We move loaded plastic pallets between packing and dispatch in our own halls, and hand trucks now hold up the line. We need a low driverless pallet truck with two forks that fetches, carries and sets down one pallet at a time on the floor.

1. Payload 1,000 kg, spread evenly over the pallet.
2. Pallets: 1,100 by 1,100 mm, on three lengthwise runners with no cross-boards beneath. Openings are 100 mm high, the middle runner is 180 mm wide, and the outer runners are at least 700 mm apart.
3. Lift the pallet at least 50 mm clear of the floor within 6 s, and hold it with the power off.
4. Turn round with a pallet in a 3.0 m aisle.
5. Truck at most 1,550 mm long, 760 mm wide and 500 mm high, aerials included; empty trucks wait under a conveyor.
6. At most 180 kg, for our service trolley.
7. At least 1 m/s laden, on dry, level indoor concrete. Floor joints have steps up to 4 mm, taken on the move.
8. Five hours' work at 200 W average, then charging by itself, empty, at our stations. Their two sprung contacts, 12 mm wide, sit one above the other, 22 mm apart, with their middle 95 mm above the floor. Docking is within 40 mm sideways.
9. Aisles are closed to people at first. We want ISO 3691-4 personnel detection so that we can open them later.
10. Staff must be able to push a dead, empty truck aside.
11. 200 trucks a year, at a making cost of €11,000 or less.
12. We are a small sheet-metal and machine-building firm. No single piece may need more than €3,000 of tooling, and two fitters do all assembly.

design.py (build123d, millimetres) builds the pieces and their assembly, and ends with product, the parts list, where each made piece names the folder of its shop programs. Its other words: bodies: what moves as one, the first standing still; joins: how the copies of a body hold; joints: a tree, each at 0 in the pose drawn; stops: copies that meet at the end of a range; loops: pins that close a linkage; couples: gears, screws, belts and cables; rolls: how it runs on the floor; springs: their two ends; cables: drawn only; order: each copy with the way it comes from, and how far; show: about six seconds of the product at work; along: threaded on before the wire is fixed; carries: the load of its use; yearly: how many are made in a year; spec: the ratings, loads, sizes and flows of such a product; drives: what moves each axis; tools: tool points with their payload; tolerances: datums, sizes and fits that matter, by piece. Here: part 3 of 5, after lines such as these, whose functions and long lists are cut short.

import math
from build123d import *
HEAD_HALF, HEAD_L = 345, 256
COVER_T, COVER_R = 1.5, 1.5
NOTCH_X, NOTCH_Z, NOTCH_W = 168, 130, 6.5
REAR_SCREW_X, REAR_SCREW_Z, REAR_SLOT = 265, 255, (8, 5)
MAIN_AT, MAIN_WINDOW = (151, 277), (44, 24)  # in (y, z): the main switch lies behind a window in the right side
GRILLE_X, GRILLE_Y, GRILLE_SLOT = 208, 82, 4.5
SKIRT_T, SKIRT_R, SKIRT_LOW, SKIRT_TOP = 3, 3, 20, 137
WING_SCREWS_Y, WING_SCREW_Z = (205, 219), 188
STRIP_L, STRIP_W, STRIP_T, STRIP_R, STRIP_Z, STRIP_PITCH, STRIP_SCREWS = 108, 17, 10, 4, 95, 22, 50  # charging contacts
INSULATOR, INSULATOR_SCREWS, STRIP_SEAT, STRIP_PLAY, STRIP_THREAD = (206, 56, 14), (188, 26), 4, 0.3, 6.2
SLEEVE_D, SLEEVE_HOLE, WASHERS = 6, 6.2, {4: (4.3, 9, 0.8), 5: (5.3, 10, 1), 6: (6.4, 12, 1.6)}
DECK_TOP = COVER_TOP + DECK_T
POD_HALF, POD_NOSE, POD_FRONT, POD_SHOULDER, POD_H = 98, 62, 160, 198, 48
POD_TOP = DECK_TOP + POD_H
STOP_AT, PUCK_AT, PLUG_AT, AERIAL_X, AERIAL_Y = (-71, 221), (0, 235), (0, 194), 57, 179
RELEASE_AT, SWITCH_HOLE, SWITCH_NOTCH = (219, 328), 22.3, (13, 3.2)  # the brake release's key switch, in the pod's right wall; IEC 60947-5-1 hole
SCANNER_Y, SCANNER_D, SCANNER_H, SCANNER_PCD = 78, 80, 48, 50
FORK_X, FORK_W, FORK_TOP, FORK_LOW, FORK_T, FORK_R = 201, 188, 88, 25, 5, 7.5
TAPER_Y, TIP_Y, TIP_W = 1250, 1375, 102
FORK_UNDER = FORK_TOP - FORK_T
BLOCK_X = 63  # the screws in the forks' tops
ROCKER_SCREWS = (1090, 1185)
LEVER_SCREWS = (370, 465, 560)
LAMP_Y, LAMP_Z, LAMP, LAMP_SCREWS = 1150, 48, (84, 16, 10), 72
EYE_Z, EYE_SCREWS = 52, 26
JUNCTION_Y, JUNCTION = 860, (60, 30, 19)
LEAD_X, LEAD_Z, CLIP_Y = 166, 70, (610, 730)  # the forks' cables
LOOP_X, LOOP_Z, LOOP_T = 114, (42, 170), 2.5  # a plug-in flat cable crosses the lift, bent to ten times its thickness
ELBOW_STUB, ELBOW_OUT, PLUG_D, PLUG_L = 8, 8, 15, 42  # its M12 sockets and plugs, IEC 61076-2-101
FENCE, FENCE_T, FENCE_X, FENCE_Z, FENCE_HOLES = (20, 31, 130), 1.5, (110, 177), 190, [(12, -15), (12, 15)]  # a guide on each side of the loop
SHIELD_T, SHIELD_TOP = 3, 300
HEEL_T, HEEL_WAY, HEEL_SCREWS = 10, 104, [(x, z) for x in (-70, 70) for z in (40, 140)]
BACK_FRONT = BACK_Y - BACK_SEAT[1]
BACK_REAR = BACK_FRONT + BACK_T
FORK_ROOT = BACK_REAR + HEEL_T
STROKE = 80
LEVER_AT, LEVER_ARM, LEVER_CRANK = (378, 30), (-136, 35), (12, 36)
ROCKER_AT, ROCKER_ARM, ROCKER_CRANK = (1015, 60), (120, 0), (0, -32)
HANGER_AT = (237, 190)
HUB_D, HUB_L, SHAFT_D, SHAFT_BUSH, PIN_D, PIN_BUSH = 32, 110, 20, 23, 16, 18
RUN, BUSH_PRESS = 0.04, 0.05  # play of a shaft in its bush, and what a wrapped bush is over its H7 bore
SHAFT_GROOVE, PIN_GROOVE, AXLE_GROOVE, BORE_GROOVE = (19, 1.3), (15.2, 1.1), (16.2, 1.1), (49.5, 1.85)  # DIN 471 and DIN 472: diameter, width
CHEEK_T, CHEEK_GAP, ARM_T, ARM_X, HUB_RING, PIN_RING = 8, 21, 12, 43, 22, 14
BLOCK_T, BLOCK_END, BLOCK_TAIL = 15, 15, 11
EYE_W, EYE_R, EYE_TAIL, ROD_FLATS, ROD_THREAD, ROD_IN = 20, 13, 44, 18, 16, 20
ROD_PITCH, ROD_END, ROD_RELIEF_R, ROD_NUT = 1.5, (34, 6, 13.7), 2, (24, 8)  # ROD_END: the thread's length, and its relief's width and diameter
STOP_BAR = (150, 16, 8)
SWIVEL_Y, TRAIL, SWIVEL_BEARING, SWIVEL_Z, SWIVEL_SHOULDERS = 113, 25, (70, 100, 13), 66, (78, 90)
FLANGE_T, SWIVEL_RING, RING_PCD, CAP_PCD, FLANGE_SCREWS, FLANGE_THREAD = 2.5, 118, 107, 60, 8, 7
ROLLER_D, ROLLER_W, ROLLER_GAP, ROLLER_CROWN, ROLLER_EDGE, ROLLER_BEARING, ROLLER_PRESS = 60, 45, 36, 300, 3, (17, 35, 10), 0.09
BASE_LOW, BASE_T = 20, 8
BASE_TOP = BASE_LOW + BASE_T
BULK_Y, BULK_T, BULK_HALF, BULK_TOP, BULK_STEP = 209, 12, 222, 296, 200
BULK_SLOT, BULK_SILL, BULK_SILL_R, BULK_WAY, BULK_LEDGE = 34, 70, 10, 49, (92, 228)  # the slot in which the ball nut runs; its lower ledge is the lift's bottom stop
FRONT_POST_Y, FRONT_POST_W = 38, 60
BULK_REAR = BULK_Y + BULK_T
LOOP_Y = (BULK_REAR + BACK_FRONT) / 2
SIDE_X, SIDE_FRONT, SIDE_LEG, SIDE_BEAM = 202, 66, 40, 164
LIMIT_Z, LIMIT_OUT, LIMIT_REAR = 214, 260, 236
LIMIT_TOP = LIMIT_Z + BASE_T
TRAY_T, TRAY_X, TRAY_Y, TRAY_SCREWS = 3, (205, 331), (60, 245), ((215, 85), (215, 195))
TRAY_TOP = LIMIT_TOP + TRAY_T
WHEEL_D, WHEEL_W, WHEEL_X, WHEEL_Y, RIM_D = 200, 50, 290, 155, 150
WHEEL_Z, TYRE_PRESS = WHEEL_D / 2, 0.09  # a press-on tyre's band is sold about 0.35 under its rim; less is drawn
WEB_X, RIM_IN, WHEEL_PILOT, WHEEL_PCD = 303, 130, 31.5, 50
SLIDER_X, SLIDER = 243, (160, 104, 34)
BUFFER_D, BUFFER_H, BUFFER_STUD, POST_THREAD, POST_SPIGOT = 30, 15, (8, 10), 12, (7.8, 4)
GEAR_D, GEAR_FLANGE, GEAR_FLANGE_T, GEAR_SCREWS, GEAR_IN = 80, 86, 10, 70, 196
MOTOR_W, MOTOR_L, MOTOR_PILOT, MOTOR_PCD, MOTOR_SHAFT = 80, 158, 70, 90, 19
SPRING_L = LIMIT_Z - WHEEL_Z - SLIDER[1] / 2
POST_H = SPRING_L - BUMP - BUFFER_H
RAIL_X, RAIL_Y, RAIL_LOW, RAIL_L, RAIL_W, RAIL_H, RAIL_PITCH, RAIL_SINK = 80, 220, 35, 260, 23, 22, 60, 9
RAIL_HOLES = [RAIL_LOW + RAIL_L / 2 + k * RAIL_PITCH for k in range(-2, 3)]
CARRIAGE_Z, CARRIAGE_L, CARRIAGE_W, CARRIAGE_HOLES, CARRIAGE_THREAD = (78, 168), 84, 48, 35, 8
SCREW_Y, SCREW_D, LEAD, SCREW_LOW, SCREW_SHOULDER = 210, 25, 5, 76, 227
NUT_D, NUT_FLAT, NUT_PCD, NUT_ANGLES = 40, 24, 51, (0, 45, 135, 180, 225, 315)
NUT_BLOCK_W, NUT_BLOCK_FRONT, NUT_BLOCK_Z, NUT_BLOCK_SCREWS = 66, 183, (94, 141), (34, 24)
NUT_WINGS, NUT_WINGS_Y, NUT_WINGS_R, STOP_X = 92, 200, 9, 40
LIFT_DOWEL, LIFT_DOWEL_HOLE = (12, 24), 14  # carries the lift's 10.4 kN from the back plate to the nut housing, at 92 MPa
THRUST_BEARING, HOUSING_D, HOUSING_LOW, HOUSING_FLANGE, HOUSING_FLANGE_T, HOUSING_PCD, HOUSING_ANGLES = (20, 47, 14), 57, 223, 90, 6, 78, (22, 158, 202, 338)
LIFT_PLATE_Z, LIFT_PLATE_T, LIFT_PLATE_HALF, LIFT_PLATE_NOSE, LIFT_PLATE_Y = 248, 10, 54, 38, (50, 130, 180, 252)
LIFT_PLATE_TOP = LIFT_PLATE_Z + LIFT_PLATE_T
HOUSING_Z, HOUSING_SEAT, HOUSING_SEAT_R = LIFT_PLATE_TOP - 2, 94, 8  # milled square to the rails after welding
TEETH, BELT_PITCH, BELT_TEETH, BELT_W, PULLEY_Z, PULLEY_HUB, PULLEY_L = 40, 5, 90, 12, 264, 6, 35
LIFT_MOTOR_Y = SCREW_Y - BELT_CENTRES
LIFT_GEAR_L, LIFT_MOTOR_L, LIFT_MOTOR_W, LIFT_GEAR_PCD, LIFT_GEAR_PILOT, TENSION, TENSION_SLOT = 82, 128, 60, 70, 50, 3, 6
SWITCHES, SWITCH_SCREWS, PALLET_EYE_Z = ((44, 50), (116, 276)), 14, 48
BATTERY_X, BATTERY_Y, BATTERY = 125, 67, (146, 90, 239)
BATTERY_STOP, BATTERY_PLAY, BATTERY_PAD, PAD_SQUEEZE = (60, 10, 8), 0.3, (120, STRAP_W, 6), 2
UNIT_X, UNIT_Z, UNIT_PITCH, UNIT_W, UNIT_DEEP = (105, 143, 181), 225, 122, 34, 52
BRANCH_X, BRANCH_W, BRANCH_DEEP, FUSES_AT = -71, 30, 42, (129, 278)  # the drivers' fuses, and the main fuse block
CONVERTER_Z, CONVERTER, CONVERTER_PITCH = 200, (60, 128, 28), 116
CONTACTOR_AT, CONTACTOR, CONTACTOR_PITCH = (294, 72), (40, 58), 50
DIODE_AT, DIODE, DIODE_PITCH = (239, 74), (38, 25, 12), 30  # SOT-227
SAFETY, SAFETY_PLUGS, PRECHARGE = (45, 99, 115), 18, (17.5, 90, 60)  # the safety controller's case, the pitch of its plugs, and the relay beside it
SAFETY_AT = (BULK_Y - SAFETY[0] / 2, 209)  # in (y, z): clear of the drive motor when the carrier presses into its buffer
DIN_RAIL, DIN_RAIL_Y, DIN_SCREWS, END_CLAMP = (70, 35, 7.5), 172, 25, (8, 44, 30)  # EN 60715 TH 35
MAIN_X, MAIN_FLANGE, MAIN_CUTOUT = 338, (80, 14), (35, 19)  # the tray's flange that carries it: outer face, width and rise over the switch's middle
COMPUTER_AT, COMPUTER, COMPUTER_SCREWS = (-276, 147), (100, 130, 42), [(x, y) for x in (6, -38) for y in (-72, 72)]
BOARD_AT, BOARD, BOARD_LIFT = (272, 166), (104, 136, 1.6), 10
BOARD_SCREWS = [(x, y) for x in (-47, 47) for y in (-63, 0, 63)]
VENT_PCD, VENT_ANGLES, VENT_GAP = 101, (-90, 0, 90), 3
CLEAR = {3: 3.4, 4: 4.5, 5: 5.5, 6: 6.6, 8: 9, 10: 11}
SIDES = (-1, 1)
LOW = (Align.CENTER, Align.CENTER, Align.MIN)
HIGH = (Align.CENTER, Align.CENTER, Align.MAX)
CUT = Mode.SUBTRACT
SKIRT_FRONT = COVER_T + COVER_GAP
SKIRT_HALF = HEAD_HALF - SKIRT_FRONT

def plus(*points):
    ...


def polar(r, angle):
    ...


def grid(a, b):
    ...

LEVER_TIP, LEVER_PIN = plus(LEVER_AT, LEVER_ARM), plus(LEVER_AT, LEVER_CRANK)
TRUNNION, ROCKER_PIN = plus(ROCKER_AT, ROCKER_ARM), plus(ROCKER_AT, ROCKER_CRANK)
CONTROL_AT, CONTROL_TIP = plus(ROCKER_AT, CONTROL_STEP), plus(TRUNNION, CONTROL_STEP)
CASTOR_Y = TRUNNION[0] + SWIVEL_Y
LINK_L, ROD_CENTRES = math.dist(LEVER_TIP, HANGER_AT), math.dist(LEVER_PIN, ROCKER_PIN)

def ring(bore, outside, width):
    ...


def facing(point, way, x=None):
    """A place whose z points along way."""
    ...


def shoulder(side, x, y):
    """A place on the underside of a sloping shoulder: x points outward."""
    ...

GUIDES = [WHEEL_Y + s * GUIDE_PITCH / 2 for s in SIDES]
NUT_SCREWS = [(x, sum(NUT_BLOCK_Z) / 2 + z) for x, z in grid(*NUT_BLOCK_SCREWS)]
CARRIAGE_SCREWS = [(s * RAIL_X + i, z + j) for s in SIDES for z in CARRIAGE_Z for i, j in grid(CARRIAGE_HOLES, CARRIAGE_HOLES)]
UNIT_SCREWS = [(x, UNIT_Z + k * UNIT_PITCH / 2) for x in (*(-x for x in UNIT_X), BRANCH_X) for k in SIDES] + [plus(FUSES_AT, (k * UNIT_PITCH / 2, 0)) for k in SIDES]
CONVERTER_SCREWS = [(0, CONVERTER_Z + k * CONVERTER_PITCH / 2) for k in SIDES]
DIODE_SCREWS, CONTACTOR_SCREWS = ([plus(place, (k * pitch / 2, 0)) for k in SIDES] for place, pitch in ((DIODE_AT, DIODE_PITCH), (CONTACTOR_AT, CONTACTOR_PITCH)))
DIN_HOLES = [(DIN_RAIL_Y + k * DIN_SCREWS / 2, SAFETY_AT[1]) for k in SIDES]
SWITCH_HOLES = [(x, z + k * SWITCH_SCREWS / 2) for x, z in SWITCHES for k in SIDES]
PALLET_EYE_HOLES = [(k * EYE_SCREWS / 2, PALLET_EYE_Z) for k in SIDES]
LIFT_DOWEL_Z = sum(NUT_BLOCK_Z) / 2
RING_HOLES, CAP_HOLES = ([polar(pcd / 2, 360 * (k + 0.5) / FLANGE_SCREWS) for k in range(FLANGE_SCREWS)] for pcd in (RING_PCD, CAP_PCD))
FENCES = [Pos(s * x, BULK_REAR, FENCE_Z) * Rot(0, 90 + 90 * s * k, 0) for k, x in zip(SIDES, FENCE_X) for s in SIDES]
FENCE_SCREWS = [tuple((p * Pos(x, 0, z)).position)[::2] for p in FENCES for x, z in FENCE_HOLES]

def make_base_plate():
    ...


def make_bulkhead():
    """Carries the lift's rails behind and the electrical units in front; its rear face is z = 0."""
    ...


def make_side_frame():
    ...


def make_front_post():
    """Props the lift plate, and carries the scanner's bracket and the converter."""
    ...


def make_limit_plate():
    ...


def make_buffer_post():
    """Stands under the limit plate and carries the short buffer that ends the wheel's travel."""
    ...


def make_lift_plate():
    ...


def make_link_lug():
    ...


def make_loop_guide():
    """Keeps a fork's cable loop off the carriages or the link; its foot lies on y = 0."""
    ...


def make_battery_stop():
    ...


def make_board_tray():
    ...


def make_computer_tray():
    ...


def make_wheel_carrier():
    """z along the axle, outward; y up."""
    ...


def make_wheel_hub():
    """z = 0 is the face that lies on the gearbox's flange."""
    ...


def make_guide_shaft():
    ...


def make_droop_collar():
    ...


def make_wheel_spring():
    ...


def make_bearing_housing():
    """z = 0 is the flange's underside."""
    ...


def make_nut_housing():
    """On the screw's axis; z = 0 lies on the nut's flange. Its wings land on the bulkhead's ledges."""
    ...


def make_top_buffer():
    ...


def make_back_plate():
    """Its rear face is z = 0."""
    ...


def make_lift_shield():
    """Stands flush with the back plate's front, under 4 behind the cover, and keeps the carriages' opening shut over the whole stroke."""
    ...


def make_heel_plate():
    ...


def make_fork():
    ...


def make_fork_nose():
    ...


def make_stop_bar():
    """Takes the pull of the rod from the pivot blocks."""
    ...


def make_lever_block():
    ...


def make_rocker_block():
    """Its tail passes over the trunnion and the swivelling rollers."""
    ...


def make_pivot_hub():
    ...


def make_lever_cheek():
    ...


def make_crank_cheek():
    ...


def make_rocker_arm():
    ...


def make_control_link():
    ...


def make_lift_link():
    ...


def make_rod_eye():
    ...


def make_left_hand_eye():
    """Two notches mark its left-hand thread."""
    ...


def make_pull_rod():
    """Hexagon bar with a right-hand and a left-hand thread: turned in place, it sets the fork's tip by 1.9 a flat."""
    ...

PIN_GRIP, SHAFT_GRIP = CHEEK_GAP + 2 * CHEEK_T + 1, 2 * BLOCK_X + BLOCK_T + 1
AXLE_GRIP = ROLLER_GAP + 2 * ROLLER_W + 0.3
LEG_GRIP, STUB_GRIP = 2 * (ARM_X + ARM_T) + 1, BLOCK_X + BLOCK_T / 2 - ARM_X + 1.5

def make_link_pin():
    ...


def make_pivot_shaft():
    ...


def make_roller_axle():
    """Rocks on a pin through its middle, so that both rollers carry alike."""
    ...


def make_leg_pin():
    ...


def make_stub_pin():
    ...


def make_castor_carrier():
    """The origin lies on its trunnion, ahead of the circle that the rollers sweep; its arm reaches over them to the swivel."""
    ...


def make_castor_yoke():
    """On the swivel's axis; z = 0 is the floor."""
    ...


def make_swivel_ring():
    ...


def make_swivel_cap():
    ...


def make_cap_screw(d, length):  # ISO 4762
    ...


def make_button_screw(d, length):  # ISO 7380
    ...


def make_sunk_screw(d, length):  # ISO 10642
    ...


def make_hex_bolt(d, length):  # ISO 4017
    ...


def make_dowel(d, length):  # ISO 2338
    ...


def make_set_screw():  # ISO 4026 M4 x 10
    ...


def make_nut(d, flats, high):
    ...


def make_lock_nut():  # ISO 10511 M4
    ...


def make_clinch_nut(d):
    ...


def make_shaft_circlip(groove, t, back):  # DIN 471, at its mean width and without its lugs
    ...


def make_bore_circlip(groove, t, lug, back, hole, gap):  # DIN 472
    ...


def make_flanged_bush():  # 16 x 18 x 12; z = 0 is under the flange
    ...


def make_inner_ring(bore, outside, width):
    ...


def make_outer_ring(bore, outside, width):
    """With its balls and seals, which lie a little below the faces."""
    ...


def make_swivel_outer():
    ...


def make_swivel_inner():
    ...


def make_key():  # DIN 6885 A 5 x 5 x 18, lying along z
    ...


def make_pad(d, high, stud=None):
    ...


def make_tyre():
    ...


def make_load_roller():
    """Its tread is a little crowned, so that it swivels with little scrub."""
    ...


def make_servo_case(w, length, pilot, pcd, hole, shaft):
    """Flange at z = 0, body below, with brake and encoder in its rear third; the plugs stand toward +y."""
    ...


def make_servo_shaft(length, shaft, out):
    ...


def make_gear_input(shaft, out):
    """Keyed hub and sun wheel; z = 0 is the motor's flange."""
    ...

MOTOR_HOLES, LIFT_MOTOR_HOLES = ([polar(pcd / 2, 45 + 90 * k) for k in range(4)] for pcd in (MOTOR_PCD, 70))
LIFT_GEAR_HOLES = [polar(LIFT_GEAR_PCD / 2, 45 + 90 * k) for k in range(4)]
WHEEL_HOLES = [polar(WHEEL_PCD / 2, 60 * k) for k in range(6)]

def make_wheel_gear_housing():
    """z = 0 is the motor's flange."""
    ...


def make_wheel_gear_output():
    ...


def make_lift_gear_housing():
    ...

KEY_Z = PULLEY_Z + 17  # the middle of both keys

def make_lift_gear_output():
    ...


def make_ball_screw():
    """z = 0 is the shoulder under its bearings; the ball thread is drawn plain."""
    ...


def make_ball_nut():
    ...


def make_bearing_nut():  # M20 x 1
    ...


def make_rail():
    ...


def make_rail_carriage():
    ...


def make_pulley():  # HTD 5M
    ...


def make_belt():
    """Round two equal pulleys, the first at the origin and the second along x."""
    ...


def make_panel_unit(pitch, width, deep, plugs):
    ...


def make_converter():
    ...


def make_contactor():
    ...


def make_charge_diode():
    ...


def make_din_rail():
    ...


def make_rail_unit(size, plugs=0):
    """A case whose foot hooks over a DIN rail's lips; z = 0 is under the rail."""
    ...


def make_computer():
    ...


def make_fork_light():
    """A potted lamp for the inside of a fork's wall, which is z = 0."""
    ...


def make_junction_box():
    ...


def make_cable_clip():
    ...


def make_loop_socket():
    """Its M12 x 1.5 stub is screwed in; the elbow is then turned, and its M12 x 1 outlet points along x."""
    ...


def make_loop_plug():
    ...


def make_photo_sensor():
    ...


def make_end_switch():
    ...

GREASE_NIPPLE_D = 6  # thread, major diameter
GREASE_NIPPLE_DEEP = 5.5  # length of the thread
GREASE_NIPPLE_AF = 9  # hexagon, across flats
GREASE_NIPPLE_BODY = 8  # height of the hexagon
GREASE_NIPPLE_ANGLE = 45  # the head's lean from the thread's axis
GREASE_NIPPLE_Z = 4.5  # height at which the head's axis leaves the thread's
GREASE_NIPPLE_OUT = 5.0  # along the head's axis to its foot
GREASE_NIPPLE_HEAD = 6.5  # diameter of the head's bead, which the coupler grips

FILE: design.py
def make_grease_nipple_nipple():
    lean = math.radians(GREASE_NIPPLE_ANGLE)
    along = (math.sin(lean), 0, math.cos(lean))
    with BuildPart() as nipple:
        Cylinder(GREASE_NIPPLE_D / 2, GREASE_NIPPLE_DEEP, align=(Align.CENTER, Align.CENTER, Align.MAX))
        chamfer(nipple.edges().group_by(Axis.Z)[0], 0.6)
        with BuildSketch():
            RegularPolygon(GREASE_NIPPLE_AF / 2, 6, major_radius=False, rotation=30)  # a flat faces +x
        extrude(amount=GREASE_NIPPLE_BODY)
        with BuildSketch(Plane(origin=(0, 0, GREASE_NIPPLE_Z), x_dir=(along[2], 0, -along[0]), z_dir=(0, -1, 0))):  # half the head
            f = GREASE_NIPPLE_OUT
            Polygon((0, 0), (3, 0), (3, f), (2.45, f + 1.4), (2.45, f + 2.8), (GREASE_NIPPLE_HEAD / 2, f + 3.8), (GREASE_NIPPLE_HEAD / 2, f + 4.9), (1.6, f + 7.5), (0, f + 7.5), align=None)
        revolve(axis=Axis((0, 0, GREASE_NIPPLE_Z), along))
        with Locations(Plane(origin=(0, 0, GREASE_NIPPLE_Z), x_dir=(along[2], 0, -along[0]), z_dir=along).offset(GREASE_NIPPLE_OUT + 7.5)):
            Cylinder(1, 1, mode=Mode.SUBTRACT)
            with Locations((0, 0, -0.9)):
                Sphere(0.9)  # the ball that closes it
        with Locations((0, 0, -GREASE_NIPPLE_DEEP)):
            Cylinder(1.25, GREASE_NIPPLE_DEEP + GREASE_NIPPLE_Z, align=(Align.CENTER, Align.CENTER, Align.MIN), mode=Mode.SUBTRACT)
    return nipple.part


EMERGENCY_STOP_D = 22  # threaded body in the hole
EMERGENCY_STOP_COLLAR = 29.5  # collar diameter
EMERGENCY_STOP_COLLAR_H = 11  # collar height
EMERGENCY_STOP_HEAD = 40  # mushroom head diameter
EMERGENCY_STOP_HEAD_H = 19  # head height
EMERGENCY_STOP_RISE = 39  # head's top above the panel, without a key
EMERGENCY_STOP_TRAVEL = 5  # travel to the latch
EMERGENCY_STOP_KEY_D = 0  # lock barrel in the head, 0 for twist release
EMERGENCY_STOP_PANEL = 2  # panel thickness that it is drawn for
EMERGENCY_STOP_MAX_PANEL = 5  # thickest panel
EMERGENCY_STOP_NUT = 29  # fixing ring diameter
EMERGENCY_STOP_NUT_H = 6  # fixing ring height
EMERGENCY_STOP_DEEP = 47  # depth behind the panel's front, without solder tabs
EMERGENCY_STOP_BLOCK_W = 10  # width of one contact block
EMERGENCY_STOP_BLOCK_L = 38  # length of the contact blocks
EMERGENCY_STOP_BLOCKS = 3  # contact blocks side by side
EMERGENCY_STOP_SCREW = 5.5  # head of a terminal screw, turned from behind (0: solder tabs)
EMERGENCY_STOP_TERM_W = 0  # solder tab's width (0: screw terminals)
EMERGENCY_STOP_TERM_T = 0  # solder tab's thickness
EMERGENCY_STOP_TERM_L = 0  # solder tab's length


def make_emergency_stop_body():
    with BuildPart() as body:
        Cylinder(EMERGENCY_STOP_COLLAR / 2, EMERGENCY_STOP_COLLAR_H, align=(Align.CENTER, Align.CENTER, Align.MIN))
        fillet(body.edges().group_by(Axis.Z)[-1], 1.2)
        Cylinder(EMERGENCY_STOP_D / 2, EMERGENCY_STOP_MAX_PANEL + EMERGENCY_STOP_NUT_H + 2, rotation=(180, 0, 0), align=(Align.CENTER, Align.CENTER, Align.MIN))
        with Locations((0, 0, EMERGENCY_STOP_COLLAR_H)):
            Cylinder(0.41 * EMERGENCY_STOP_D + 0.15, 2 * EMERGENCY_STOP_TRAVEL + 2, mode=Mode.SUBTRACT)  # the head's stem slides here
    return body.part

def make_emergency_stop_head():
    with BuildPart() as head:
        with Locations((0, 0, EMERGENCY_STOP_RISE - EMERGENCY_STOP_HEAD_H / 2)):
            Cylinder(EMERGENCY_STOP_HEAD / 2, EMERGENCY_STOP_HEAD_H)
        fillet(head.edges().group_by(Axis.Z)[-1], 0.5 * EMERGENCY_STOP_HEAD_H)
        fillet(head.edges().group_by(Axis.Z)[0], 1.5)
        with Locations((0, 0, EMERGENCY_STOP_COLLAR_H - 0.8)):
            Cylinder(0.41 * EMERGENCY_STOP_D, EMERGENCY_STOP_RISE - EMERGENCY_STOP_COLLAR_H - 2, align=(Align.CENTER, Align.CENTER, Align.MIN))
        if EMERGENCY_STOP_KEY_D:
            with Locations((0, 0, EMERGENCY_STOP_RISE - 1)):
                Cylinder(EMERGENCY_STOP_KEY_D / 2, 5, align=(Align.CENTER, Align.CENTER, Align.MIN))
            with Locations((0, 0, EMERGENCY_STOP_RISE + 4)):
                Box(2, 0.55 * EMERGENCY_STOP_KEY_D, 6, mode=Mode.SUBTRACT)  # keyway
        else:
            with BuildSketch(Plane.XY.offset(EMERGENCY_STOP_RISE)):  # arrows that show the way to turn
                for a in (0, 120, 240):
                    SlotArc(CenterArc((0, 0), 0.19 * EMERGENCY_STOP_HEAD, a, 60), 0.035 * EMERGENCY_STOP_HEAD)
                    with Locations(Location((0.19 * EMERGENCY_STOP_HEAD * math.cos(math.radians(a)), 0.19 * EMERGENCY_STOP_HEAD * math.sin(math.radians(a)), 0), (0, 0, a + 30))):
                        RegularPolygon(0.07 * EMERGENCY_STOP_HEAD, 3)
            extrude(amount=-0.7, mode=Mode.SUBTRACT)
    return head.part


def make_emergency_stop_nut():
    with BuildPart() as nut:
        with Locations((0, 0, -EMERGENCY_STOP_PANEL - EMERGENCY_STOP_NUT_H / 2)):
            Cylinder(EMERGENCY_STOP_NUT / 2, EMERGENCY_STOP_NUT_H)
            with PolarLocations(EMERGENCY_STOP_NUT / 2, 12):
                Cylinder(0.05 * EMERGENCY_STOP_NUT, EMERGENCY_STOP_NUT_H, mode=Mode.SUBTRACT)
            Cylinder(EMERGENCY_STOP_D / 2, EMERGENCY_STOP_NUT_H, mode=Mode.SUBTRACT)
    return nut.part


def make_emergency_stop_contacts():
    top = -EMERGENCY_STOP_MAX_PANEL - EMERGENCY_STOP_NUT_H - 2
    with BuildPart() as contacts:
        with Locations((0, 0, top - 3)):
            Box(EMERGENCY_STOP_COLLAR, EMERGENCY_STOP_COLLAR, 6)  # coupling on the body's end
        fillet(contacts.edges().filter_by(Axis.Z), 2)
        with Locations((0, 0, (top - 6 - EMERGENCY_STOP_DEEP) / 2)):
            with GridLocations(EMERGENCY_STOP_BLOCK_W, 0, EMERGENCY_STOP_BLOCKS, 1):
                Box(EMERGENCY_STOP_BLOCK_W - 0.3, EMERGENCY_STOP_BLOCK_L, EMERGENCY_STOP_DEEP + top - 6)
        if EMERGENCY_STOP_SCREW:
            with GridLocations(EMERGENCY_STOP_BLOCK_W, EMERGENCY_STOP_BLOCK_L, EMERGENCY_STOP_BLOCKS, 2):
                with Locations((0, 0, 8 - EMERGENCY_STOP_DEEP)):
                    Box(4.5, 12, 4.5, mode=Mode.SUBTRACT)  # the wire goes in at the block's end
            with GridLocations(EMERGENCY_STOP_BLOCK_W, EMERGENCY_STOP_BLOCK_L - 10, EMERGENCY_STOP_BLOCKS, 2):
                with Locations((0, 0, -EMERGENCY_STOP_DEEP)):
                    Cylinder(EMERGENCY_STOP_SCREW / 2 + 0.5, 6, mode=Mode.SUBTRACT)
                with Locations((0, 0, 2.2 - EMERGENCY_STOP_DEEP)):
                    Cylinder(EMERGENCY_STOP_SCREW / 2, 2.4)  # terminal screw, sunk
                with Locations((0, 0, 1 - EMERGENCY_STOP_DEEP)):
                    Box(EMERGENCY_STOP_SCREW, 1, 1.6, mode=Mode.SUBTRACT)
        else:
            with Locations((0, 0, -EMERGENCY_STOP_DEEP - EMERGENCY_STOP_TERM_L / 2)):
                with GridLocations(EMERGENCY_STOP_BLOCK_W, EMERGENCY_STOP_BLOCK_L - 1.6 * EMERGENCY_STOP_TERM_W, EMERGENCY_STOP_BLOCKS, 2):
                    Box(EMERGENCY_STOP_TERM_W, EMERGENCY_STOP_TERM_T, EMERGENCY_STOP_TERM_L)
    return contacts.part


KEY_SWITCH_BEZEL = 30  # bezel diameter
KEY_SWITCH_RIM = 9  # bezel height above the panel
KEY_SWITCH_FACE = 19  # diameter of the turning part in the bezel
KEY_SWITCH_PANEL = 2  # panel thickness that the nut is drawn for
KEY_SWITCH_BLOCKS = (20, 40)  # pitch and length of the two contact blocks
KEY_SWITCH_DEPTH = 45  # depth behind the panel's front, without wires


def make_key_switch_head():
    with BuildPart() as head:
        Cylinder(KEY_SWITCH_BEZEL / 2, KEY_SWITCH_RIM, align=LOW)
        chamfer(head.edges().group_by(Axis.Z)[-1], 1.5)
        Cylinder(11, 16, align=HIGH)  # M22 barrel through the panel
        with Locations((0, 11.5)):
            Box(3, 2.4, 0.8 * KEY_SWITCH_PANEL, align=HIGH)  # lug that sits in the hole's notch
        with Locations((0, 0, 2)):
            Cylinder(KEY_SWITCH_FACE / 2 + 0.15, KEY_SWITCH_RIM, align=LOW, mode=CUT)  # pocket for the turning part
        with Locations((0, 0, -9)):
            Cylinder(8, 14, mode=CUT)
        with Locations((0, -10, -16)):
            Box(3, 6, 8, mode=CUT)  # keyway for the contacts' carrier
    return head.part


def make_key_switch_nut():
    with BuildPart() as nut:
        with BuildSketch(Plane.XY.offset(-KEY_SWITCH_PANEL)):
            Circle(14.3)
            Circle(11, mode=CUT)
            with PolarLocations(14.6, 12):
                Circle(1.2, mode=CUT)  # grips for the ring spanner
        extrude(amount=-5)
    return nut.part


def make_key_switch_lock():
    with BuildPart() as lock:
        with Locations((0, 0, 2)):
            Cylinder(KEY_SWITCH_FACE / 2, KEY_SWITCH_RIM - 0.5, align=LOW)
        chamfer(lock.edges().group_by(Axis.Z)[-1], 0.6)
        with Locations((0, 0, 4)):
            Box(2, 8, KEY_SWITCH_RIM, align=LOW, mode=CUT)  # keyway
    return lock.part


def make_key_switch_contacts():
    pitch, length = KEY_SWITCH_BLOCKS
    with BuildPart() as block:
        with Locations((0, 0, -16)):
            Box(30, 34, 8)  # carrier, clamped on the barrel
            Cylinder(11, 4, align=LOW, mode=CUT)
            with Locations((0, -10)):
                Box(3, 4, 4, align=LOW)
        with Locations((0, 0, -KEY_SWITCH_DEPTH)):
            with GridLocations(pitch, 0, 2, 1):
                Box(9.8, length, KEY_SWITCH_DEPTH - 20, align=LOW)
            with GridLocations(pitch, length - 10, 2, 2):
                Cylinder(3.3, 2, align=LOW, mode=CUT)  # terminal screws, sunk
        with Locations((0, 0, 8 - KEY_SWITCH_DEPTH)):
            with GridLocations(pitch, length, 2, 2):
                Box(5, 8, 4, mode=CUT)  # wire entries
    return block.part


PANEL_PUSH_BUTTON_BARREL = 19  # barrel thread, major diameter
PANEL_PUSH_BUTTON_HEAD = 22  # head diameter
PANEL_PUSH_BUTTON_HEAD_H = 2  # head height
PANEL_PUSH_BUTTON_BUTTON = 14.5  # button diameter
PANEL_PUSH_BUTTON_RAISE = 0.3  # how far the button stands above the head
PANEL_PUSH_BUTTON_TRAVEL = 2.5  # button travel
PANEL_PUSH_BUTTON_THREAD_L = 16  # threaded length behind the panel's front
PANEL_PUSH_BUTTON_DEPTH = 30  # depth behind the panel's front, without the tabs
PANEL_PUSH_BUTTON_TABS = [[-4.75, 0], [0, 0], [4.75, 0]]  # tabs' places, x and y
PANEL_PUSH_BUTTON_TAB_L = 7  # tab length
PANEL_PUSH_BUTTON_NUT = 22  # nut across flats
PANEL_PUSH_BUTTON_PANEL = 2  # panel thickness for which the nut is drawn
PANEL_PUSH_BUTTON_RING = []  # diameter of the light ring, on lit sizes


def make_panel_push_button_body():
    with BuildPart() as body:
        with Locations((0, 0, PANEL_PUSH_BUTTON_HEAD_H / 2)):
            Cylinder(PANEL_PUSH_BUTTON_HEAD / 2, PANEL_PUSH_BUTTON_HEAD_H)
        chamfer(body.edges().sort_by(Axis.Z)[-1], 0.8)
        with Locations((0, 0, -PANEL_PUSH_BUTTON_THREAD_L / 2)):
            Cylinder(PANEL_PUSH_BUTTON_BARREL / 2, PANEL_PUSH_BUTTON_THREAD_L)
        with Locations((0, 0, -PANEL_PUSH_BUTTON_DEPTH / 2)):
            Cylinder(PANEL_PUSH_BUTTON_BARREL / 2 - 1, PANEL_PUSH_BUTTON_DEPTH)  # plastic switch block
        with Locations(*[(x, y, -PANEL_PUSH_BUTTON_DEPTH - PANEL_PUSH_BUTTON_TAB_L / 2) for x, y in PANEL_PUSH_BUTTON_TABS]):
            Box(0.5, 2.2 if PANEL_PUSH_BUTTON_BARREL < 14 else 2.8, PANEL_PUSH_BUTTON_TAB_L)
        with Locations(*[Location((x, y, -PANEL_PUSH_BUTTON_DEPTH - PANEL_PUSH_BUTTON_TAB_L + 2), (0, 90, 0)) for x, y in PANEL_PUSH_BUTTON_TABS]):
            Cylinder(0.6, 1, mode=Mode.SUBTRACT)
        for ring in PANEL_PUSH_BUTTON_RING:  # light ring round the button
            with Locations((0, 0, PANEL_PUSH_BUTTON_HEAD_H)):
                Cylinder(ring / 2, 0.5, mode=Mode.SUBTRACT)
        with Locations((0, 0, PANEL_PUSH_BUTTON_HEAD_H - 2.6 - PANEL_PUSH_BUTTON_TRAVEL)):
            Cylinder(PANEL_PUSH_BUTTON_BUTTON / 2 + 0.1, 9, align=(Align.CENTER, Align.CENTER, Align.MIN), mode=Mode.SUBTRACT)
    return body.part


def make_panel_push_button_button():
    with BuildPart() as button:
        with Locations((0, 0, PANEL_PUSH_BUTTON_HEAD_H - 2.5)):
            Cylinder(PANEL_PUSH_BUTTON_BUTTON / 2, 2.5 + PANEL_PUSH_BUTTON_RAISE, align=(Align.CENTER, Align.CENTER, Align.MIN))
        fillet(button.edges().sort_by(Axis.Z)[-1], 0.25)
    return button.part


def make_panel_push_button_nut():
    with BuildPart() as nut:
        with BuildSketch(Plane.XY.offset(-PANEL_PUSH_BUTTON_PANEL)):
            RegularPolygon(PANEL_PUSH_BUTTON_NUT / 2, 6, major_radius=False)
            Circle(PANEL_PUSH_BUTTON_BARREL / 2 + 0.04, mode=Mode.SUBTRACT)
        extrude(amount=-3)
    return nut.part


# Places

X, Y, Z = (1, 0, 0), (0, 1, 0), (0, 0, 1)


def way(k, v):
    return tuple(k * c for c in v)


def along(x, place=(0, 0), toward=None):
    """The upright plane along the truck at x, with its origin at place (y, z) and its own x turned to another such place."""
    angle = math.degrees(math.atan2(toward[1] - place[1], toward[0] - place[0])) if toward else 0
    return Location(Plane.YZ.offset(x)) * Pos(*place) * Rot(0, 0, angle)


def across(y, x=0, z=0):
    """The upright plane across the truck at y; its own z points forward."""
    return Location(Plane.XZ.offset(-y)) * Pos(x, z)


def axle(side, x):
    return facing((side * x, WHEEL_Y, WHEEL_Z), way(side, X), way(side, Y))


def ends(place, gap):
    """Two places, gap apart on the z of place, that face away from each other."""
    return [place * Rot(90 - 90 * s, 0, 0) * Pos(0, 0, gap / 2) for s in SIDES]


FORKS = [s * FORK_X for s in SIDES]
PINS = [p for x in FORKS for p in (*(along(x, q) for q in (HANGER_AT, LEVER_TIP, LEVER_PIN, ROCKER_PIN)), facing((x, CASTOR_Y + TRAIL, ROLLER_D / 2), Y, X))]
PIVOTS = [along(x, p) for x in FORKS for p in (LEVER_AT, ROCKER_AT)]
EYES = [along(x, a, b) for x in FORKS for a, b in ((LEVER_PIN, ROCKER_PIN), (ROCKER_PIN, LEVER_PIN))]
AXLES = [along(x, (CASTOR_Y + TRAIL, ROLLER_D / 2)) for x in FORKS]
ROLLERS = [p for a in AXLES for p in ends(a, ROLLER_GAP)]
ROLLER_SEATS = [p * Pos(0, 0, z) for p in ROLLERS for z in (0, ROLLER_W - ROLLER_BEARING[2])]
RAILS = [facing((s * RAIL_X, RAIL_Y, 0), Y, Z) for s in SIDES]
LIFT_FLANGE, SCREW_AXIS = Pos(0, LIFT_MOTOR_Y, LIFT_PLATE_Z - LIFT_GEAR_L), Pos(0, SCREW_Y)
PULLEY_Y = (SCREW_Y, LIFT_MOTOR_Y)
STOP = Pos(*STOP_AT, POD_TOP)
RELEASE, MAIN_PLACE = facing((POD_HALF, *RELEASE_AT), X, way(-1, Z)), facing((MAIN_X - TRAY_T, *MAIN_AT), X, Y)
THIN_PANEL = Pos(0, 0, PANEL_PUSH_BUTTON_PANEL - COVER_T)
LEG_PINS = [along(x, p) for x in FORKS for p in (TRUNNION, CONTROL_TIP)]
STUBS = [along(x + s * (ARM_X - 1 + BLOCK_X + BLOCK_T / 2) / 2, CONTROL_AT) for x in FORKS for s in SIDES]
SWIVELS = [Pos(x, CASTOR_Y, SWIVEL_Z) for x in FORKS]
SWIVEL_RINGS, SWIVEL_CAPS = [p * Rot(180, 0, 0) for p in SWIVELS], [p * Pos(0, 0, SWIVEL_BEARING[2]) for p in SWIVELS]
LOOP_ENDS = [(s * x, z) for x, z in ((LOOP_X, LOOP_Z[0]), (LEAD_X, LEAD_Z)) for s in SIDES]
HOUSING_SEATS = [SCREW_AXIS * Pos(*polar(HOUSING_PCD / 2, a), HOUSING_Z + HOUSING_FLANGE_T) for a in HOUSING_ANGLES]
DIN_PLACE, SAFETY_PLACE, PRECHARGE_PLACE, CLAMP_PLACE = (facing((SIDE_X, y, SAFETY_AT[1]), way(-1, X), way(-1, Y)) for y in (
    DIN_RAIL_Y, SAFETY_AT[0], BULK_Y - SAFETY[0] - PRECHARGE[0] / 2, BULK_Y - SAFETY[0] - PRECHARGE[0] - END_CLAMP[0] / 2))
DRIVERS, BRANCH_BLOCK, FUSE_BLOCK = [across(BULK_Y, -x, UNIT_Z) for x in UNIT_X], across(BULK_Y, BRANCH_X, UNIT_Z), across(BULK_Y, *FUSES_AT) * Rot(0, 0, 90)
SCANNER = Pos(0, SCANNER_Y, DECK_TOP)
AERIAL_FEET = [(-AERIAL_X, AERIAL_Y), (AERIAL_X, AERIAL_Y), PLUG_AT]
VENTS = [shoulder(s, GRILLE_X, GRILLE_Y) * Pos(0, 0, -VENT_GAP) for s in SIDES]
INSULATOR_FACE = across(SKIRT_FRONT + SKIRT_T, 0, STRIP_Z)
CONTACTS = [INSULATOR_FACE * facing((x, y, -INSULATOR[2]), way(-1, Z)) for x, y in grid(STRIP_SCREWS, STRIP_PITCH)]
POSTS = [facing((s * SLIDER_X, WHEEL_Y, LIMIT_Z), way(-1, Z)) for s in SIDES]
CHEEK_X, LINK_X = (CHEEK_GAP + CHEEK_T) / 2, ARM_X + ARM_T / 2

if __name__ == "__main__":
    m4x8, m4x10, m5x10, m5x16, m6x12, m6x20 = make_button_screw(4, 8), make_cap_screw(4, 10), make_cap_screw(5, 10), make_cap_screw(5, 16), make_cap_screw(6, 12), make_cap_screw(6, 20)
    m3_sunk, m6_sunk, m4x16, m4_nut, m4_clinch = make_sunk_screw(3, 12), make_sunk_screw(6, 16), make_cap_screw(4, 16), make_lock_nut(), make_clinch_nut(4)
    shaft_bush, pin_bush = ring(SHAFT_D, SHAFT_BUSH + BUSH_PRESS, 25), ring(PIN_D, PIN_BUSH + BUSH_PRESS, EYE_W)
    shaft_clip, pin_clip, axle_clip = make_shaft_circlip(SHAFT_GROOVE[0], 1.2, 2.6), make_shaft_circlip(PIN_GROOVE[0], 1, 2.2), make_shaft_circlip(AXLE_GROOVE[0], 1, 2.2)
    bore_clip, m3x8_sunk = make_bore_circlip(BORE_GROOVE[0], 1.75, 6.4, 4.4, 2.5, 7.3), make_sunk_screw(3, 8)
    button_body, button, button_nut = make_panel_push_button_body(), make_panel_push_button_button(), make_panel_push_button_nut()

    def copies(piece, places):
        return [place * piece for place in places]

    assembly = Compound(children=[
        Pos(0, 0, BASE_LOW) * make_base_plate(),  # Base plate-1
        across(BULK_REAR) * make_bulkhead(),  # Bulkhead-1
        *copies(make_side_frame(), [along(-SIDE_X - BASE_T), along(SIDE_X)]),  # Side frame
        *copies(make_limit_plate(), [Pos(0, 0, LIMIT_Z + BASE_T / 2) * Rot(0, 90 - 90 * s, 0) for s in SIDES]),  # Limit plate
        *copies(make_buffer_post(), POSTS),  # Buffer post
        Pos(0, 0, LIFT_PLATE_Z) * make_lift_plate(),  # Lift plate-1
        across(FRONT_POST_Y + BASE_T) * make_front_post(),  # Front post-1
        *copies(make_link_lug(), [along(x + s * CHEEK_X, HANGER_AT) for x in FORKS for s in SIDES]),  # Link lug
        *copies(make_battery_stop(), [Pos(s * BATTERY_X, BATTERY_Y + k * ((BATTERY[1] + BATTERY_STOP[1]) / 2 + BATTERY_PLAY), BASE_TOP) for s in SIDES for k in SIDES]),  # Battery stop

        *copies(make_rail(), [p * Pos(RAIL_LOW + RAIL_L / 2, 0) for p in RAILS]),  # Lift rail
        *copies(make_rail_carriage(), [p * Pos(z, 0) for p in RAILS for z in CARRIAGE_Z]),  # Rail carriage
        *copies(m6x20, [p * Pos(z, 0, RAIL_H - RAIL_SINK) for p in RAILS for z in RAIL_HOLES]),  # Rail screw
        *copies(make_pad(10, NUT_BLOCK_Z[0] - BULK_LEDGE[0]), [Pos(s * STOP_X, BULK_Y + BULK_T / 2, BULK_LEDGE[0]) for s in SIDES]),  # Bottom buffer
        *copies(make_end_switch(), [facing((x, BULK_REAR, z), Y, X) for x, z in SWITCHES]),  # Lift end switch
        *copies(make_cap_screw(3, 25), [facing((x, BULK_REAR + 18, z), Y) for x, z in SWITCH_HOLES]),  # Switch screw
        facing((0, BULK_REAR + 16, PALLET_EYE_Z), Y, X) * make_photo_sensor(),  # Pallet sensor-1
        *copies(make_cap_screw(3, 25), [across(BULK_Y, x, z) for x, z in PALLET_EYE_HOLES]),  # Pallet sensor screw
        *copies(make_loop_socket(), [facing((x, BULK_REAR, z), Y, Z) for x, z in LOOP_ENDS[:2]] + [facing((x, BACK_FRONT, z), way(-1, Y), Z) for x, z in LOOP_ENDS[2:]]),  # Loop socket
        *copies(make_loop_plug(), [Pos(x, LOOP_Y, z + ELBOW_OUT) for x, z in LOOP_ENDS]),  # Loop plug
        *copies(make_loop_guide(), FENCES),  # Loop guide
        *copies(m4x8, [facing((x, BULK_REAR + FENCE_T, z), Y) for x, z in FENCE_SCREWS]),  # Loop guide screw

        SCREW_AXIS * Pos(0, 0, HOUSING_Z) * make_bearing_housing(),  # Bearing housing-1
        *copies(ring(*WASHERS[6]), HOUSING_SEATS),  # Housing washer
        *copies(make_hex_bolt(6, 16), [p * Pos(0, 0, WASHERS[6][2]) for p in HOUSING_SEATS]),  # Housing screw
        *copies(make_outer_ring(*THRUST_BEARING), [SCREW_AXIS * Pos(0, 0, SCREW_SHOULDER + k * THRUST_BEARING[2]) for k in (0, 1)]),  # Thrust bearing outer
        *copies(make_inner_ring(*THRUST_BEARING), [SCREW_AXIS * Pos(0, 0, SCREW_SHOULDER + k * THRUST_BEARING[2]) for k in (0, 1)]),  # Thrust bearing inner
        SCREW_AXIS * Pos(0, 0, SCREW_SHOULDER + 2 * THRUST_BEARING[2] + 0.05) * bore_clip,  # Housing circlip-1
        SCREW_AXIS * Pos(0, 0, SCREW_SHOULDER + 2 * THRUST_BEARING[2]) * make_bearing_nut(),  # Bearing lock nut-1
        SCREW_AXIS * Pos(0, 0, NUT_BLOCK_Z[1] + STROKE) * make_top_buffer(),  # Top buffer-1
        SCREW_AXIS * Pos(0, 0, SCREW_SHOULDER) * make_ball_screw(),  # Ball screw-1
        SCREW_AXIS * Pos(0, 0, NUT_BLOCK_Z[0]) * make_ball_nut(),  # Ball nut-1
        facing((0, SCREW_Y + NUT_FLAT, NUT_BLOCK_Z[0] - 5), Y, way(-1, Z)) * make_grease_nipple_nipple(),  # Grease nipple-1
        SCREW_AXIS * Pos(0, 0, NUT_BLOCK_Z[0]) * make_nut_housing(),  # Nut housing-1
        *copies(m6x20, [SCREW_AXIS * facing((*polar(NUT_PCD / 2, a), NUT_BLOCK_Z[0] - 10), way(-1, Z)) for a in NUT_ANGLES]),  # Ball nut screw
        LIFT_FLANGE * make_servo_case(LIFT_MOTOR_W, LIFT_MOTOR_L, 50, 70, CLEAR[4], 14),  # Lift motor-1
        LIFT_FLANGE * make_servo_shaft(LIFT_MOTOR_L, 14, 30),  # Lift motor rotor-1
        LIFT_FLANGE * make_lift_gear_housing(),  # Lift gearbox-1
        LIFT_FLANGE * make_gear_input(14, 30),  # Lift gearbox input-1
        LIFT_FLANGE * make_lift_gear_output(),  # Lift gearbox output-1
        *copies(m4x16, [LIFT_FLANGE * facing((x, y, -8), way(-1, Z)) for x, y in LIFT_MOTOR_HOLES]),  # Lift motor screw
        *copies(ring(*WASHERS[5]), [Pos(x, LIFT_MOTOR_Y + y, LIFT_PLATE_TOP) for x, y in LIFT_GEAR_HOLES]),  # Lift gearbox washer
        *copies(make_hex_bolt(5, 20), [Pos(x, LIFT_MOTOR_Y + y, LIFT_PLATE_TOP + WASHERS[5][2]) for x, y in LIFT_GEAR_HOLES]),  # Lift gearbox screw
        *copies(make_pulley(), [Pos(0, y, PULLEY_Z) for y in PULLEY_Y]),  # Pulley
        *copies(make_key(), [Pos(4, y, KEY_Z) for y in PULLEY_Y]),  # Pulley key
        *copies(make_set_screw(), [across(y - 17, 0, PULLEY_Z + PULLEY_HUB / 2) for y in PULLEY_Y]),  # Pulley set screw
        *copies(make_belt(), [Pos(0, LIFT_MOTOR_Y, PULLEY_Z + (PULLEY_L + PULLEY_HUB + k * (BELT_W + 1)) / 2) * Rot(0, 0, 90) for k in SIDES]),  # Lift belt

        *copies(make_wheel_carrier(), [axle(s, SLIDER_X) for s in SIDES]),  # Wheel carrier
        *copies(shaft_bush, [p for s in SIDES for y in GUIDES for p in ends(Pos(s * SLIDER_X, y, WHEEL_Z), SLIDER[1] - 52)]),  # Guide bush
        *copies(make_guide_shaft(), [Pos(s * SLIDER_X, y, BASE_TOP) for s in SIDES for y in GUIDES]),  # Guide shaft
        *copies(make_droop_collar(), [Pos(s * SLIDER_X, y, BASE_TOP) for s in SIDES for y in GUIDES]),  # Droop collar
        *copies(make_wheel_spring(), [Pos(s * SLIDER_X, y, LIMIT_Z - SPRING_L) for s in SIDES for y in GUIDES]),  # Wheel spring
        *copies(make_pad(BUFFER_D, BUFFER_H, BUFFER_STUD), [p * Pos(0, 0, POST_H) for p in POSTS]),  # Bump stop
        *copies(make_servo_case(MOTOR_W, MOTOR_L, MOTOR_PILOT, MOTOR_PCD, CLEAR[5], MOTOR_SHAFT), [axle(s, GEAR_IN) for s in SIDES]),  # Drive motor
        *copies(make_servo_shaft(MOTOR_L, MOTOR_SHAFT, 35), [axle(s, GEAR_IN) for s in SIDES]),  # Drive motor rotor
        *copies(make_wheel_gear_housing(), [axle(s, GEAR_IN) for s in SIDES]),  # Wheel gearbox
        *copies(make_gear_input(MOTOR_SHAFT, 35), [axle(s, GEAR_IN) for s in SIDES]),  # Wheel gearbox input
        *copies(make_wheel_gear_output(), [axle(s, GEAR_IN) for s in SIDES]),  # Wheel gearbox output
        *copies(m5x16, [axle(s, GEAR_IN) * facing((x, y, -8), way(-1, Z)) for s in SIDES for x, y in MOTOR_HOLES]),  # Drive motor screw
        *copies(make_cap_screw(6, 35), [axle(s, SLIDER_X + SLIDER[2] / 2 - 7) * Pos(p) for s in SIDES for p in grid(GEAR_SCREWS, GEAR_SCREWS)]),  # Wheel gearbox screw
        *copies(make_wheel_hub(), [axle(s, WEB_X) for s in SIDES]),  # Wheel hub
        *copies(make_tyre(), [axle(s, WHEEL_X - WHEEL_W / 2) for s in SIDES]),  # Drive tyre
        *copies(m6x20, [axle(s, WHEEL_X + WHEEL_W / 2) * Pos(p) for s in SIDES for p in WHEEL_HOLES]),  # Wheel screw

        across(BACK_REAR) * make_back_plate(),  # Back plate-1
        across(BACK_FRONT + SHIELD_T) * make_lift_shield(),  # Lift shield-1
        *copies(make_heel_plate(), [facing((x, BACK_REAR, 0), Y, way(-1, X)) for x in FORKS]),  # Heel plate
        *copies(make_sunk_screw(10, 20), [facing((x + u, FORK_ROOT, z), Y) for x in FORKS for u, z in HEEL_SCREWS]),  # Heel screw
        *copies(make_fork(), [Pos(x, 0) for x in FORKS]),  # Fork
        *copies(make_fork_nose(), [Pos(x, TAPER_Y) for x in FORKS]),  # Fork nose

        *copies(make_stop_bar(), [Pos(x, y, FORK_UNDER) for x in FORKS for y in (LEVER_SCREWS[-1] + BLOCK_END + STOP_BAR[1] / 2, CONTROL_AT[0] - BLOCK_END - STOP_BAR[1] / 2)]),  # Stop bar
        *copies(make_cap_screw(6, 18), [facing((x, BACK_REAR, z), Y) for x, z in CARRIAGE_SCREWS]),  # Carriage screw
        *copies(make_cap_screw(10, 25), [facing((x, BACK_REAR, z), Y) for x, z in NUT_SCREWS]),  # Nut housing screw
        across(BACK_REAR, 0, LIFT_DOWEL_Z) * make_dowel(*LIFT_DOWEL),  # Lift dowel-1
        *copies(make_fork_light(), [facing((x + s * (FORK_W / 2 - FORK_T), LAMP_Y, LAMP_Z), way(s, X), Y) for x in FORKS for s in SIDES]),  # Fork light
        *copies(make_junction_box(), [Pos(x, JUNCTION_Y, FORK_UNDER) for x in FORKS]),  # Fork junction box
        *copies(make_cable_clip(), [Pos(s * LEAD_X, y, FORK_UNDER) for s in SIDES for y in CLIP_Y]),  # Cable clip
        *copies(m3_sunk, [facing((x + s * FORK_W / 2, LAMP_Y + k * LAMP_SCREWS / 2, LAMP_Z), way(s, X)) for x in FORKS for s in SIDES for k in SIDES]),  # Fork light screw
        *copies(make_photo_sensor(), [facing((x, TIP_Y - FORK_T, EYE_Z), Y, X) for x in FORKS]),  # Tip sensor
        *copies(m3_sunk, [facing((x + k * EYE_SCREWS / 2, TIP_Y, EYE_Z), Y) for x in FORKS for k in SIDES]),  # Tip sensor screw

        *copies(make_lever_block(), [along(x + s * BLOCK_X) for x in FORKS for s in SIDES]),  # Lever block
        *copies(make_rocker_block(), [along(x + s * BLOCK_X) for x in FORKS for s in SIDES]),  # Rocker block
        *copies(m6_sunk, [Pos(x + s * BLOCK_X, y, FORK_TOP) for x in FORKS for s in SIDES for y in LEVER_SCREWS + ROCKER_SCREWS]),  # Block screw
        *copies(make_pivot_shaft(), PIVOTS),  # Pivot shaft
        *copies(shaft_clip, [p for q in PIVOTS for p in ends(q, SHAFT_GRIP + 0.1)]),  # Shaft circlip
        *copies(make_pivot_hub(), PIVOTS),  # Pivot hub
        *copies(shaft_bush, [p for q in PIVOTS for p in ends(q, HUB_L - 52)]),  # Hub bush
        *copies(make_lever_cheek(), [along(x + s * CHEEK_X, LEVER_AT) for x in FORKS for s in SIDES]),  # Lever cheek
        *copies(make_crank_cheek(), [along(x + s * CHEEK_X, ROCKER_AT) for x in FORKS for s in SIDES]),  # Crank cheek
        *copies(make_rocker_arm(), [along(x + s * LINK_X, ROCKER_AT) for x in FORKS for s in SIDES]),  # Rocker arm
        *copies(make_control_link(), [along(x + s * LINK_X, CONTROL_AT) for x in FORKS for s in SIDES]),  # Control link
        *copies(make_flanged_bush(), [facing((x + s * ARM_X, *p), way(-s, X)) for x in FORKS for s in SIDES for p in (TRUNNION, CONTROL_TIP, CONTROL_AT)]),  # Leg bush
        *copies(make_leg_pin(), LEG_PINS),  # Leg pin
        *copies(pin_clip, [p for q in LEG_PINS for p in ends(q, LEG_GRIP + 0.1)]),  # Leg circlip
        *copies(make_stub_pin(), STUBS),  # Stub pin
        *copies(pin_clip, [p for q in STUBS for p in ends(q, STUB_GRIP + 0.1)]),  # Stub circlip
        *copies(make_lift_link(), [along(x, HANGER_AT, LEVER_TIP) for x in FORKS]),  # Lift link
        *copies(make_rod_eye(), EYES[::2]),  # Rod eye
        *copies(make_left_hand_eye(), EYES[1::2]),  # Left hand eye
        *copies(make_pull_rod(), [p * Pos(ROD_CENTRES / 2, 0) * Rot(0, 90, 0) for p in EYES[::2]]),  # Pull rod
        *copies(make_nut(ROD_THREAD, *ROD_NUT), [p * Pos(EYE_TAIL, 0) * Rot(0, 90, 0) for p in EYES[::2]]),  # Rod lock nut
        *copies(make_nut(ROD_THREAD, *ROD_NUT), [p * Pos(EYE_TAIL, 0) * Rot(0, 90, 0) for p in EYES[1::2]]),  # Left hand lock nut
        *copies(pin_bush, [p * Pos(0, 0, -EYE_W / 2) for p in PINS]),  # Eye bush
        *copies(make_link_pin(), PINS),  # Link pin
        *copies(pin_clip, [p for q in PINS for p in ends(q, PIN_GRIP + 0.1)]),  # Pin circlip

        *copies(make_castor_carrier(), [Pos(x, *TRUNNION) for x in FORKS]),  # Castor carrier
        *copies(make_swivel_outer(), SWIVELS),  # Swivel bearing outer
        *copies(make_swivel_inner(), SWIVELS),  # Swivel bearing inner
        *copies(make_swivel_ring(), SWIVEL_RINGS),  # Swivel ring
        *copies(m3x8_sunk, [p * Pos(x, y, FLANGE_T) for p in SWIVEL_RINGS for x, y in RING_HOLES]),  # Swivel ring screw
        *copies(make_castor_yoke(), [Pos(x, CASTOR_Y) for x in FORKS]),  # Castor yoke
        *copies(make_swivel_cap(), SWIVEL_CAPS),  # Swivel cap
        *copies(m3x8_sunk, [p * Pos(x, y, FLANGE_T) for p in SWIVEL_CAPS for x, y in CAP_HOLES]),  # Swivel cap screw
        *copies(make_roller_axle(), AXLES),  # Roller axle
        *copies(make_load_roller(), ROLLERS),  # Load roller
        *copies(make_outer_ring(*ROLLER_BEARING), ROLLER_SEATS),  # Roller bearing outer
        *copies(make_inner_ring(*ROLLER_BEARING), ROLLER_SEATS),  # Roller bearing inner
        *copies(axle_clip, [p for a in AXLES for p in ends(a, AXLE_GRIP + 0.1)]),  # Axle circlip

        *copies(make_panel_unit(UNIT_PITCH, UNIT_W, UNIT_DEEP, 4), DRIVERS),  # Servo driver
        BRANCH_BLOCK * make_panel_unit(UNIT_PITCH, BRANCH_W, BRANCH_DEEP, 4),  # Drive fuse block-1
        FUSE_BLOCK * make_panel_unit(UNIT_PITCH, UNIT_W, UNIT_DEEP, 4),  # Fuse block-1
        Pos(*DIODE_AT, TRAY_TOP) * make_charge_diode(),  # Charge diode-1
        Pos(*CONTACTOR_AT, TRAY_TOP) * make_contactor(),  # Main contactor-1
        *copies(m4x16, [Pos(x, y, TRAY_TOP + 3) for x, y in DIODE_SCREWS]),  # Diode screw
        *copies(m4x10, [Pos(x, y, TRAY_TOP + 3) for x, y in CONTACTOR_SCREWS]),  # Contactor screw
        *copies(m4_clinch, [facing((x, y, LIMIT_TOP), way(-1, Z)) for x, y in CONTACTOR_SCREWS]),  # Contactor nut
        across(FRONT_POST_Y, 0, CONVERTER_Z) * make_converter(),  # Converter-1
        *copies(m4x10, [across(FRONT_POST_Y - 3, x, z) for x, z in CONVERTER_SCREWS]),  # Converter screw
        DIN_PLACE * make_din_rail(),  # DIN rail-1
        *copies(m4x8, [facing((SIDE_X - 1, y, z), way(-1, X)) for y, z in DIN_HOLES]),  # DIN rail screw
        SAFETY_PLACE * make_rail_unit(SAFETY, 5),  # Safety controller-1
        PRECHARGE_PLACE * make_rail_unit(PRECHARGE, 3),  # Precharge relay-1
        CLAMP_PLACE * make_rail_unit(END_CLAMP),  # End clip-1
        *copies(m4x10, [across(BULK_Y - 3, x, z) for x, z in UNIT_SCREWS]),  # Unit screw
        Pos(0, 0, LIMIT_TOP) * make_computer_tray(),  # Computer tray-1
        Pos(0, 0, LIMIT_TOP) * make_board_tray(),  # Board tray-1
        *copies(m4_clinch, [facing((s * (SKIRT_HALF - SKIRT_T - TRAY_T), y, WING_SCREW_Z), way(-s, X)) for s in SIDES for y in WING_SCREWS_Y]),  # Wing clinch nut
        *copies(m4_clinch, [across(SKIRT_FRONT + SKIRT_T, s * NOTCH_X, NOTCH_Z) * Rot(180, 0, 0) for s in SIDES] + [across(HEAD_L - COVER_T - TRAY_T, s * REAR_SCREW_X, REAR_SCREW_Z) for s in SIDES]),  # Cover nut
        *copies(m4_clinch, [facing((*plus(COMPUTER_AT, p), LIMIT_TOP), way(-1, Z)) for p in COMPUTER_SCREWS]),  # Computer nut
        *copies(m5x10, [Pos(s * x, y, TRAY_TOP) for s in SIDES for x, y in TRAY_SCREWS]),  # Tray screw
        Pos(*COMPUTER_AT, TRAY_TOP) * make_computer(),  # Computer-1
        *copies(m4x8, [Pos(*plus(COMPUTER_AT, p), TRAY_TOP + 2) for p in COMPUTER_SCREWS]),  # Computer screw
        *copies(ring(3, 4.2, BOARD_LIFT), [Pos(*plus(BOARD_AT, p), LIMIT_TOP) for p in BOARD_SCREWS]),  # Board standoff
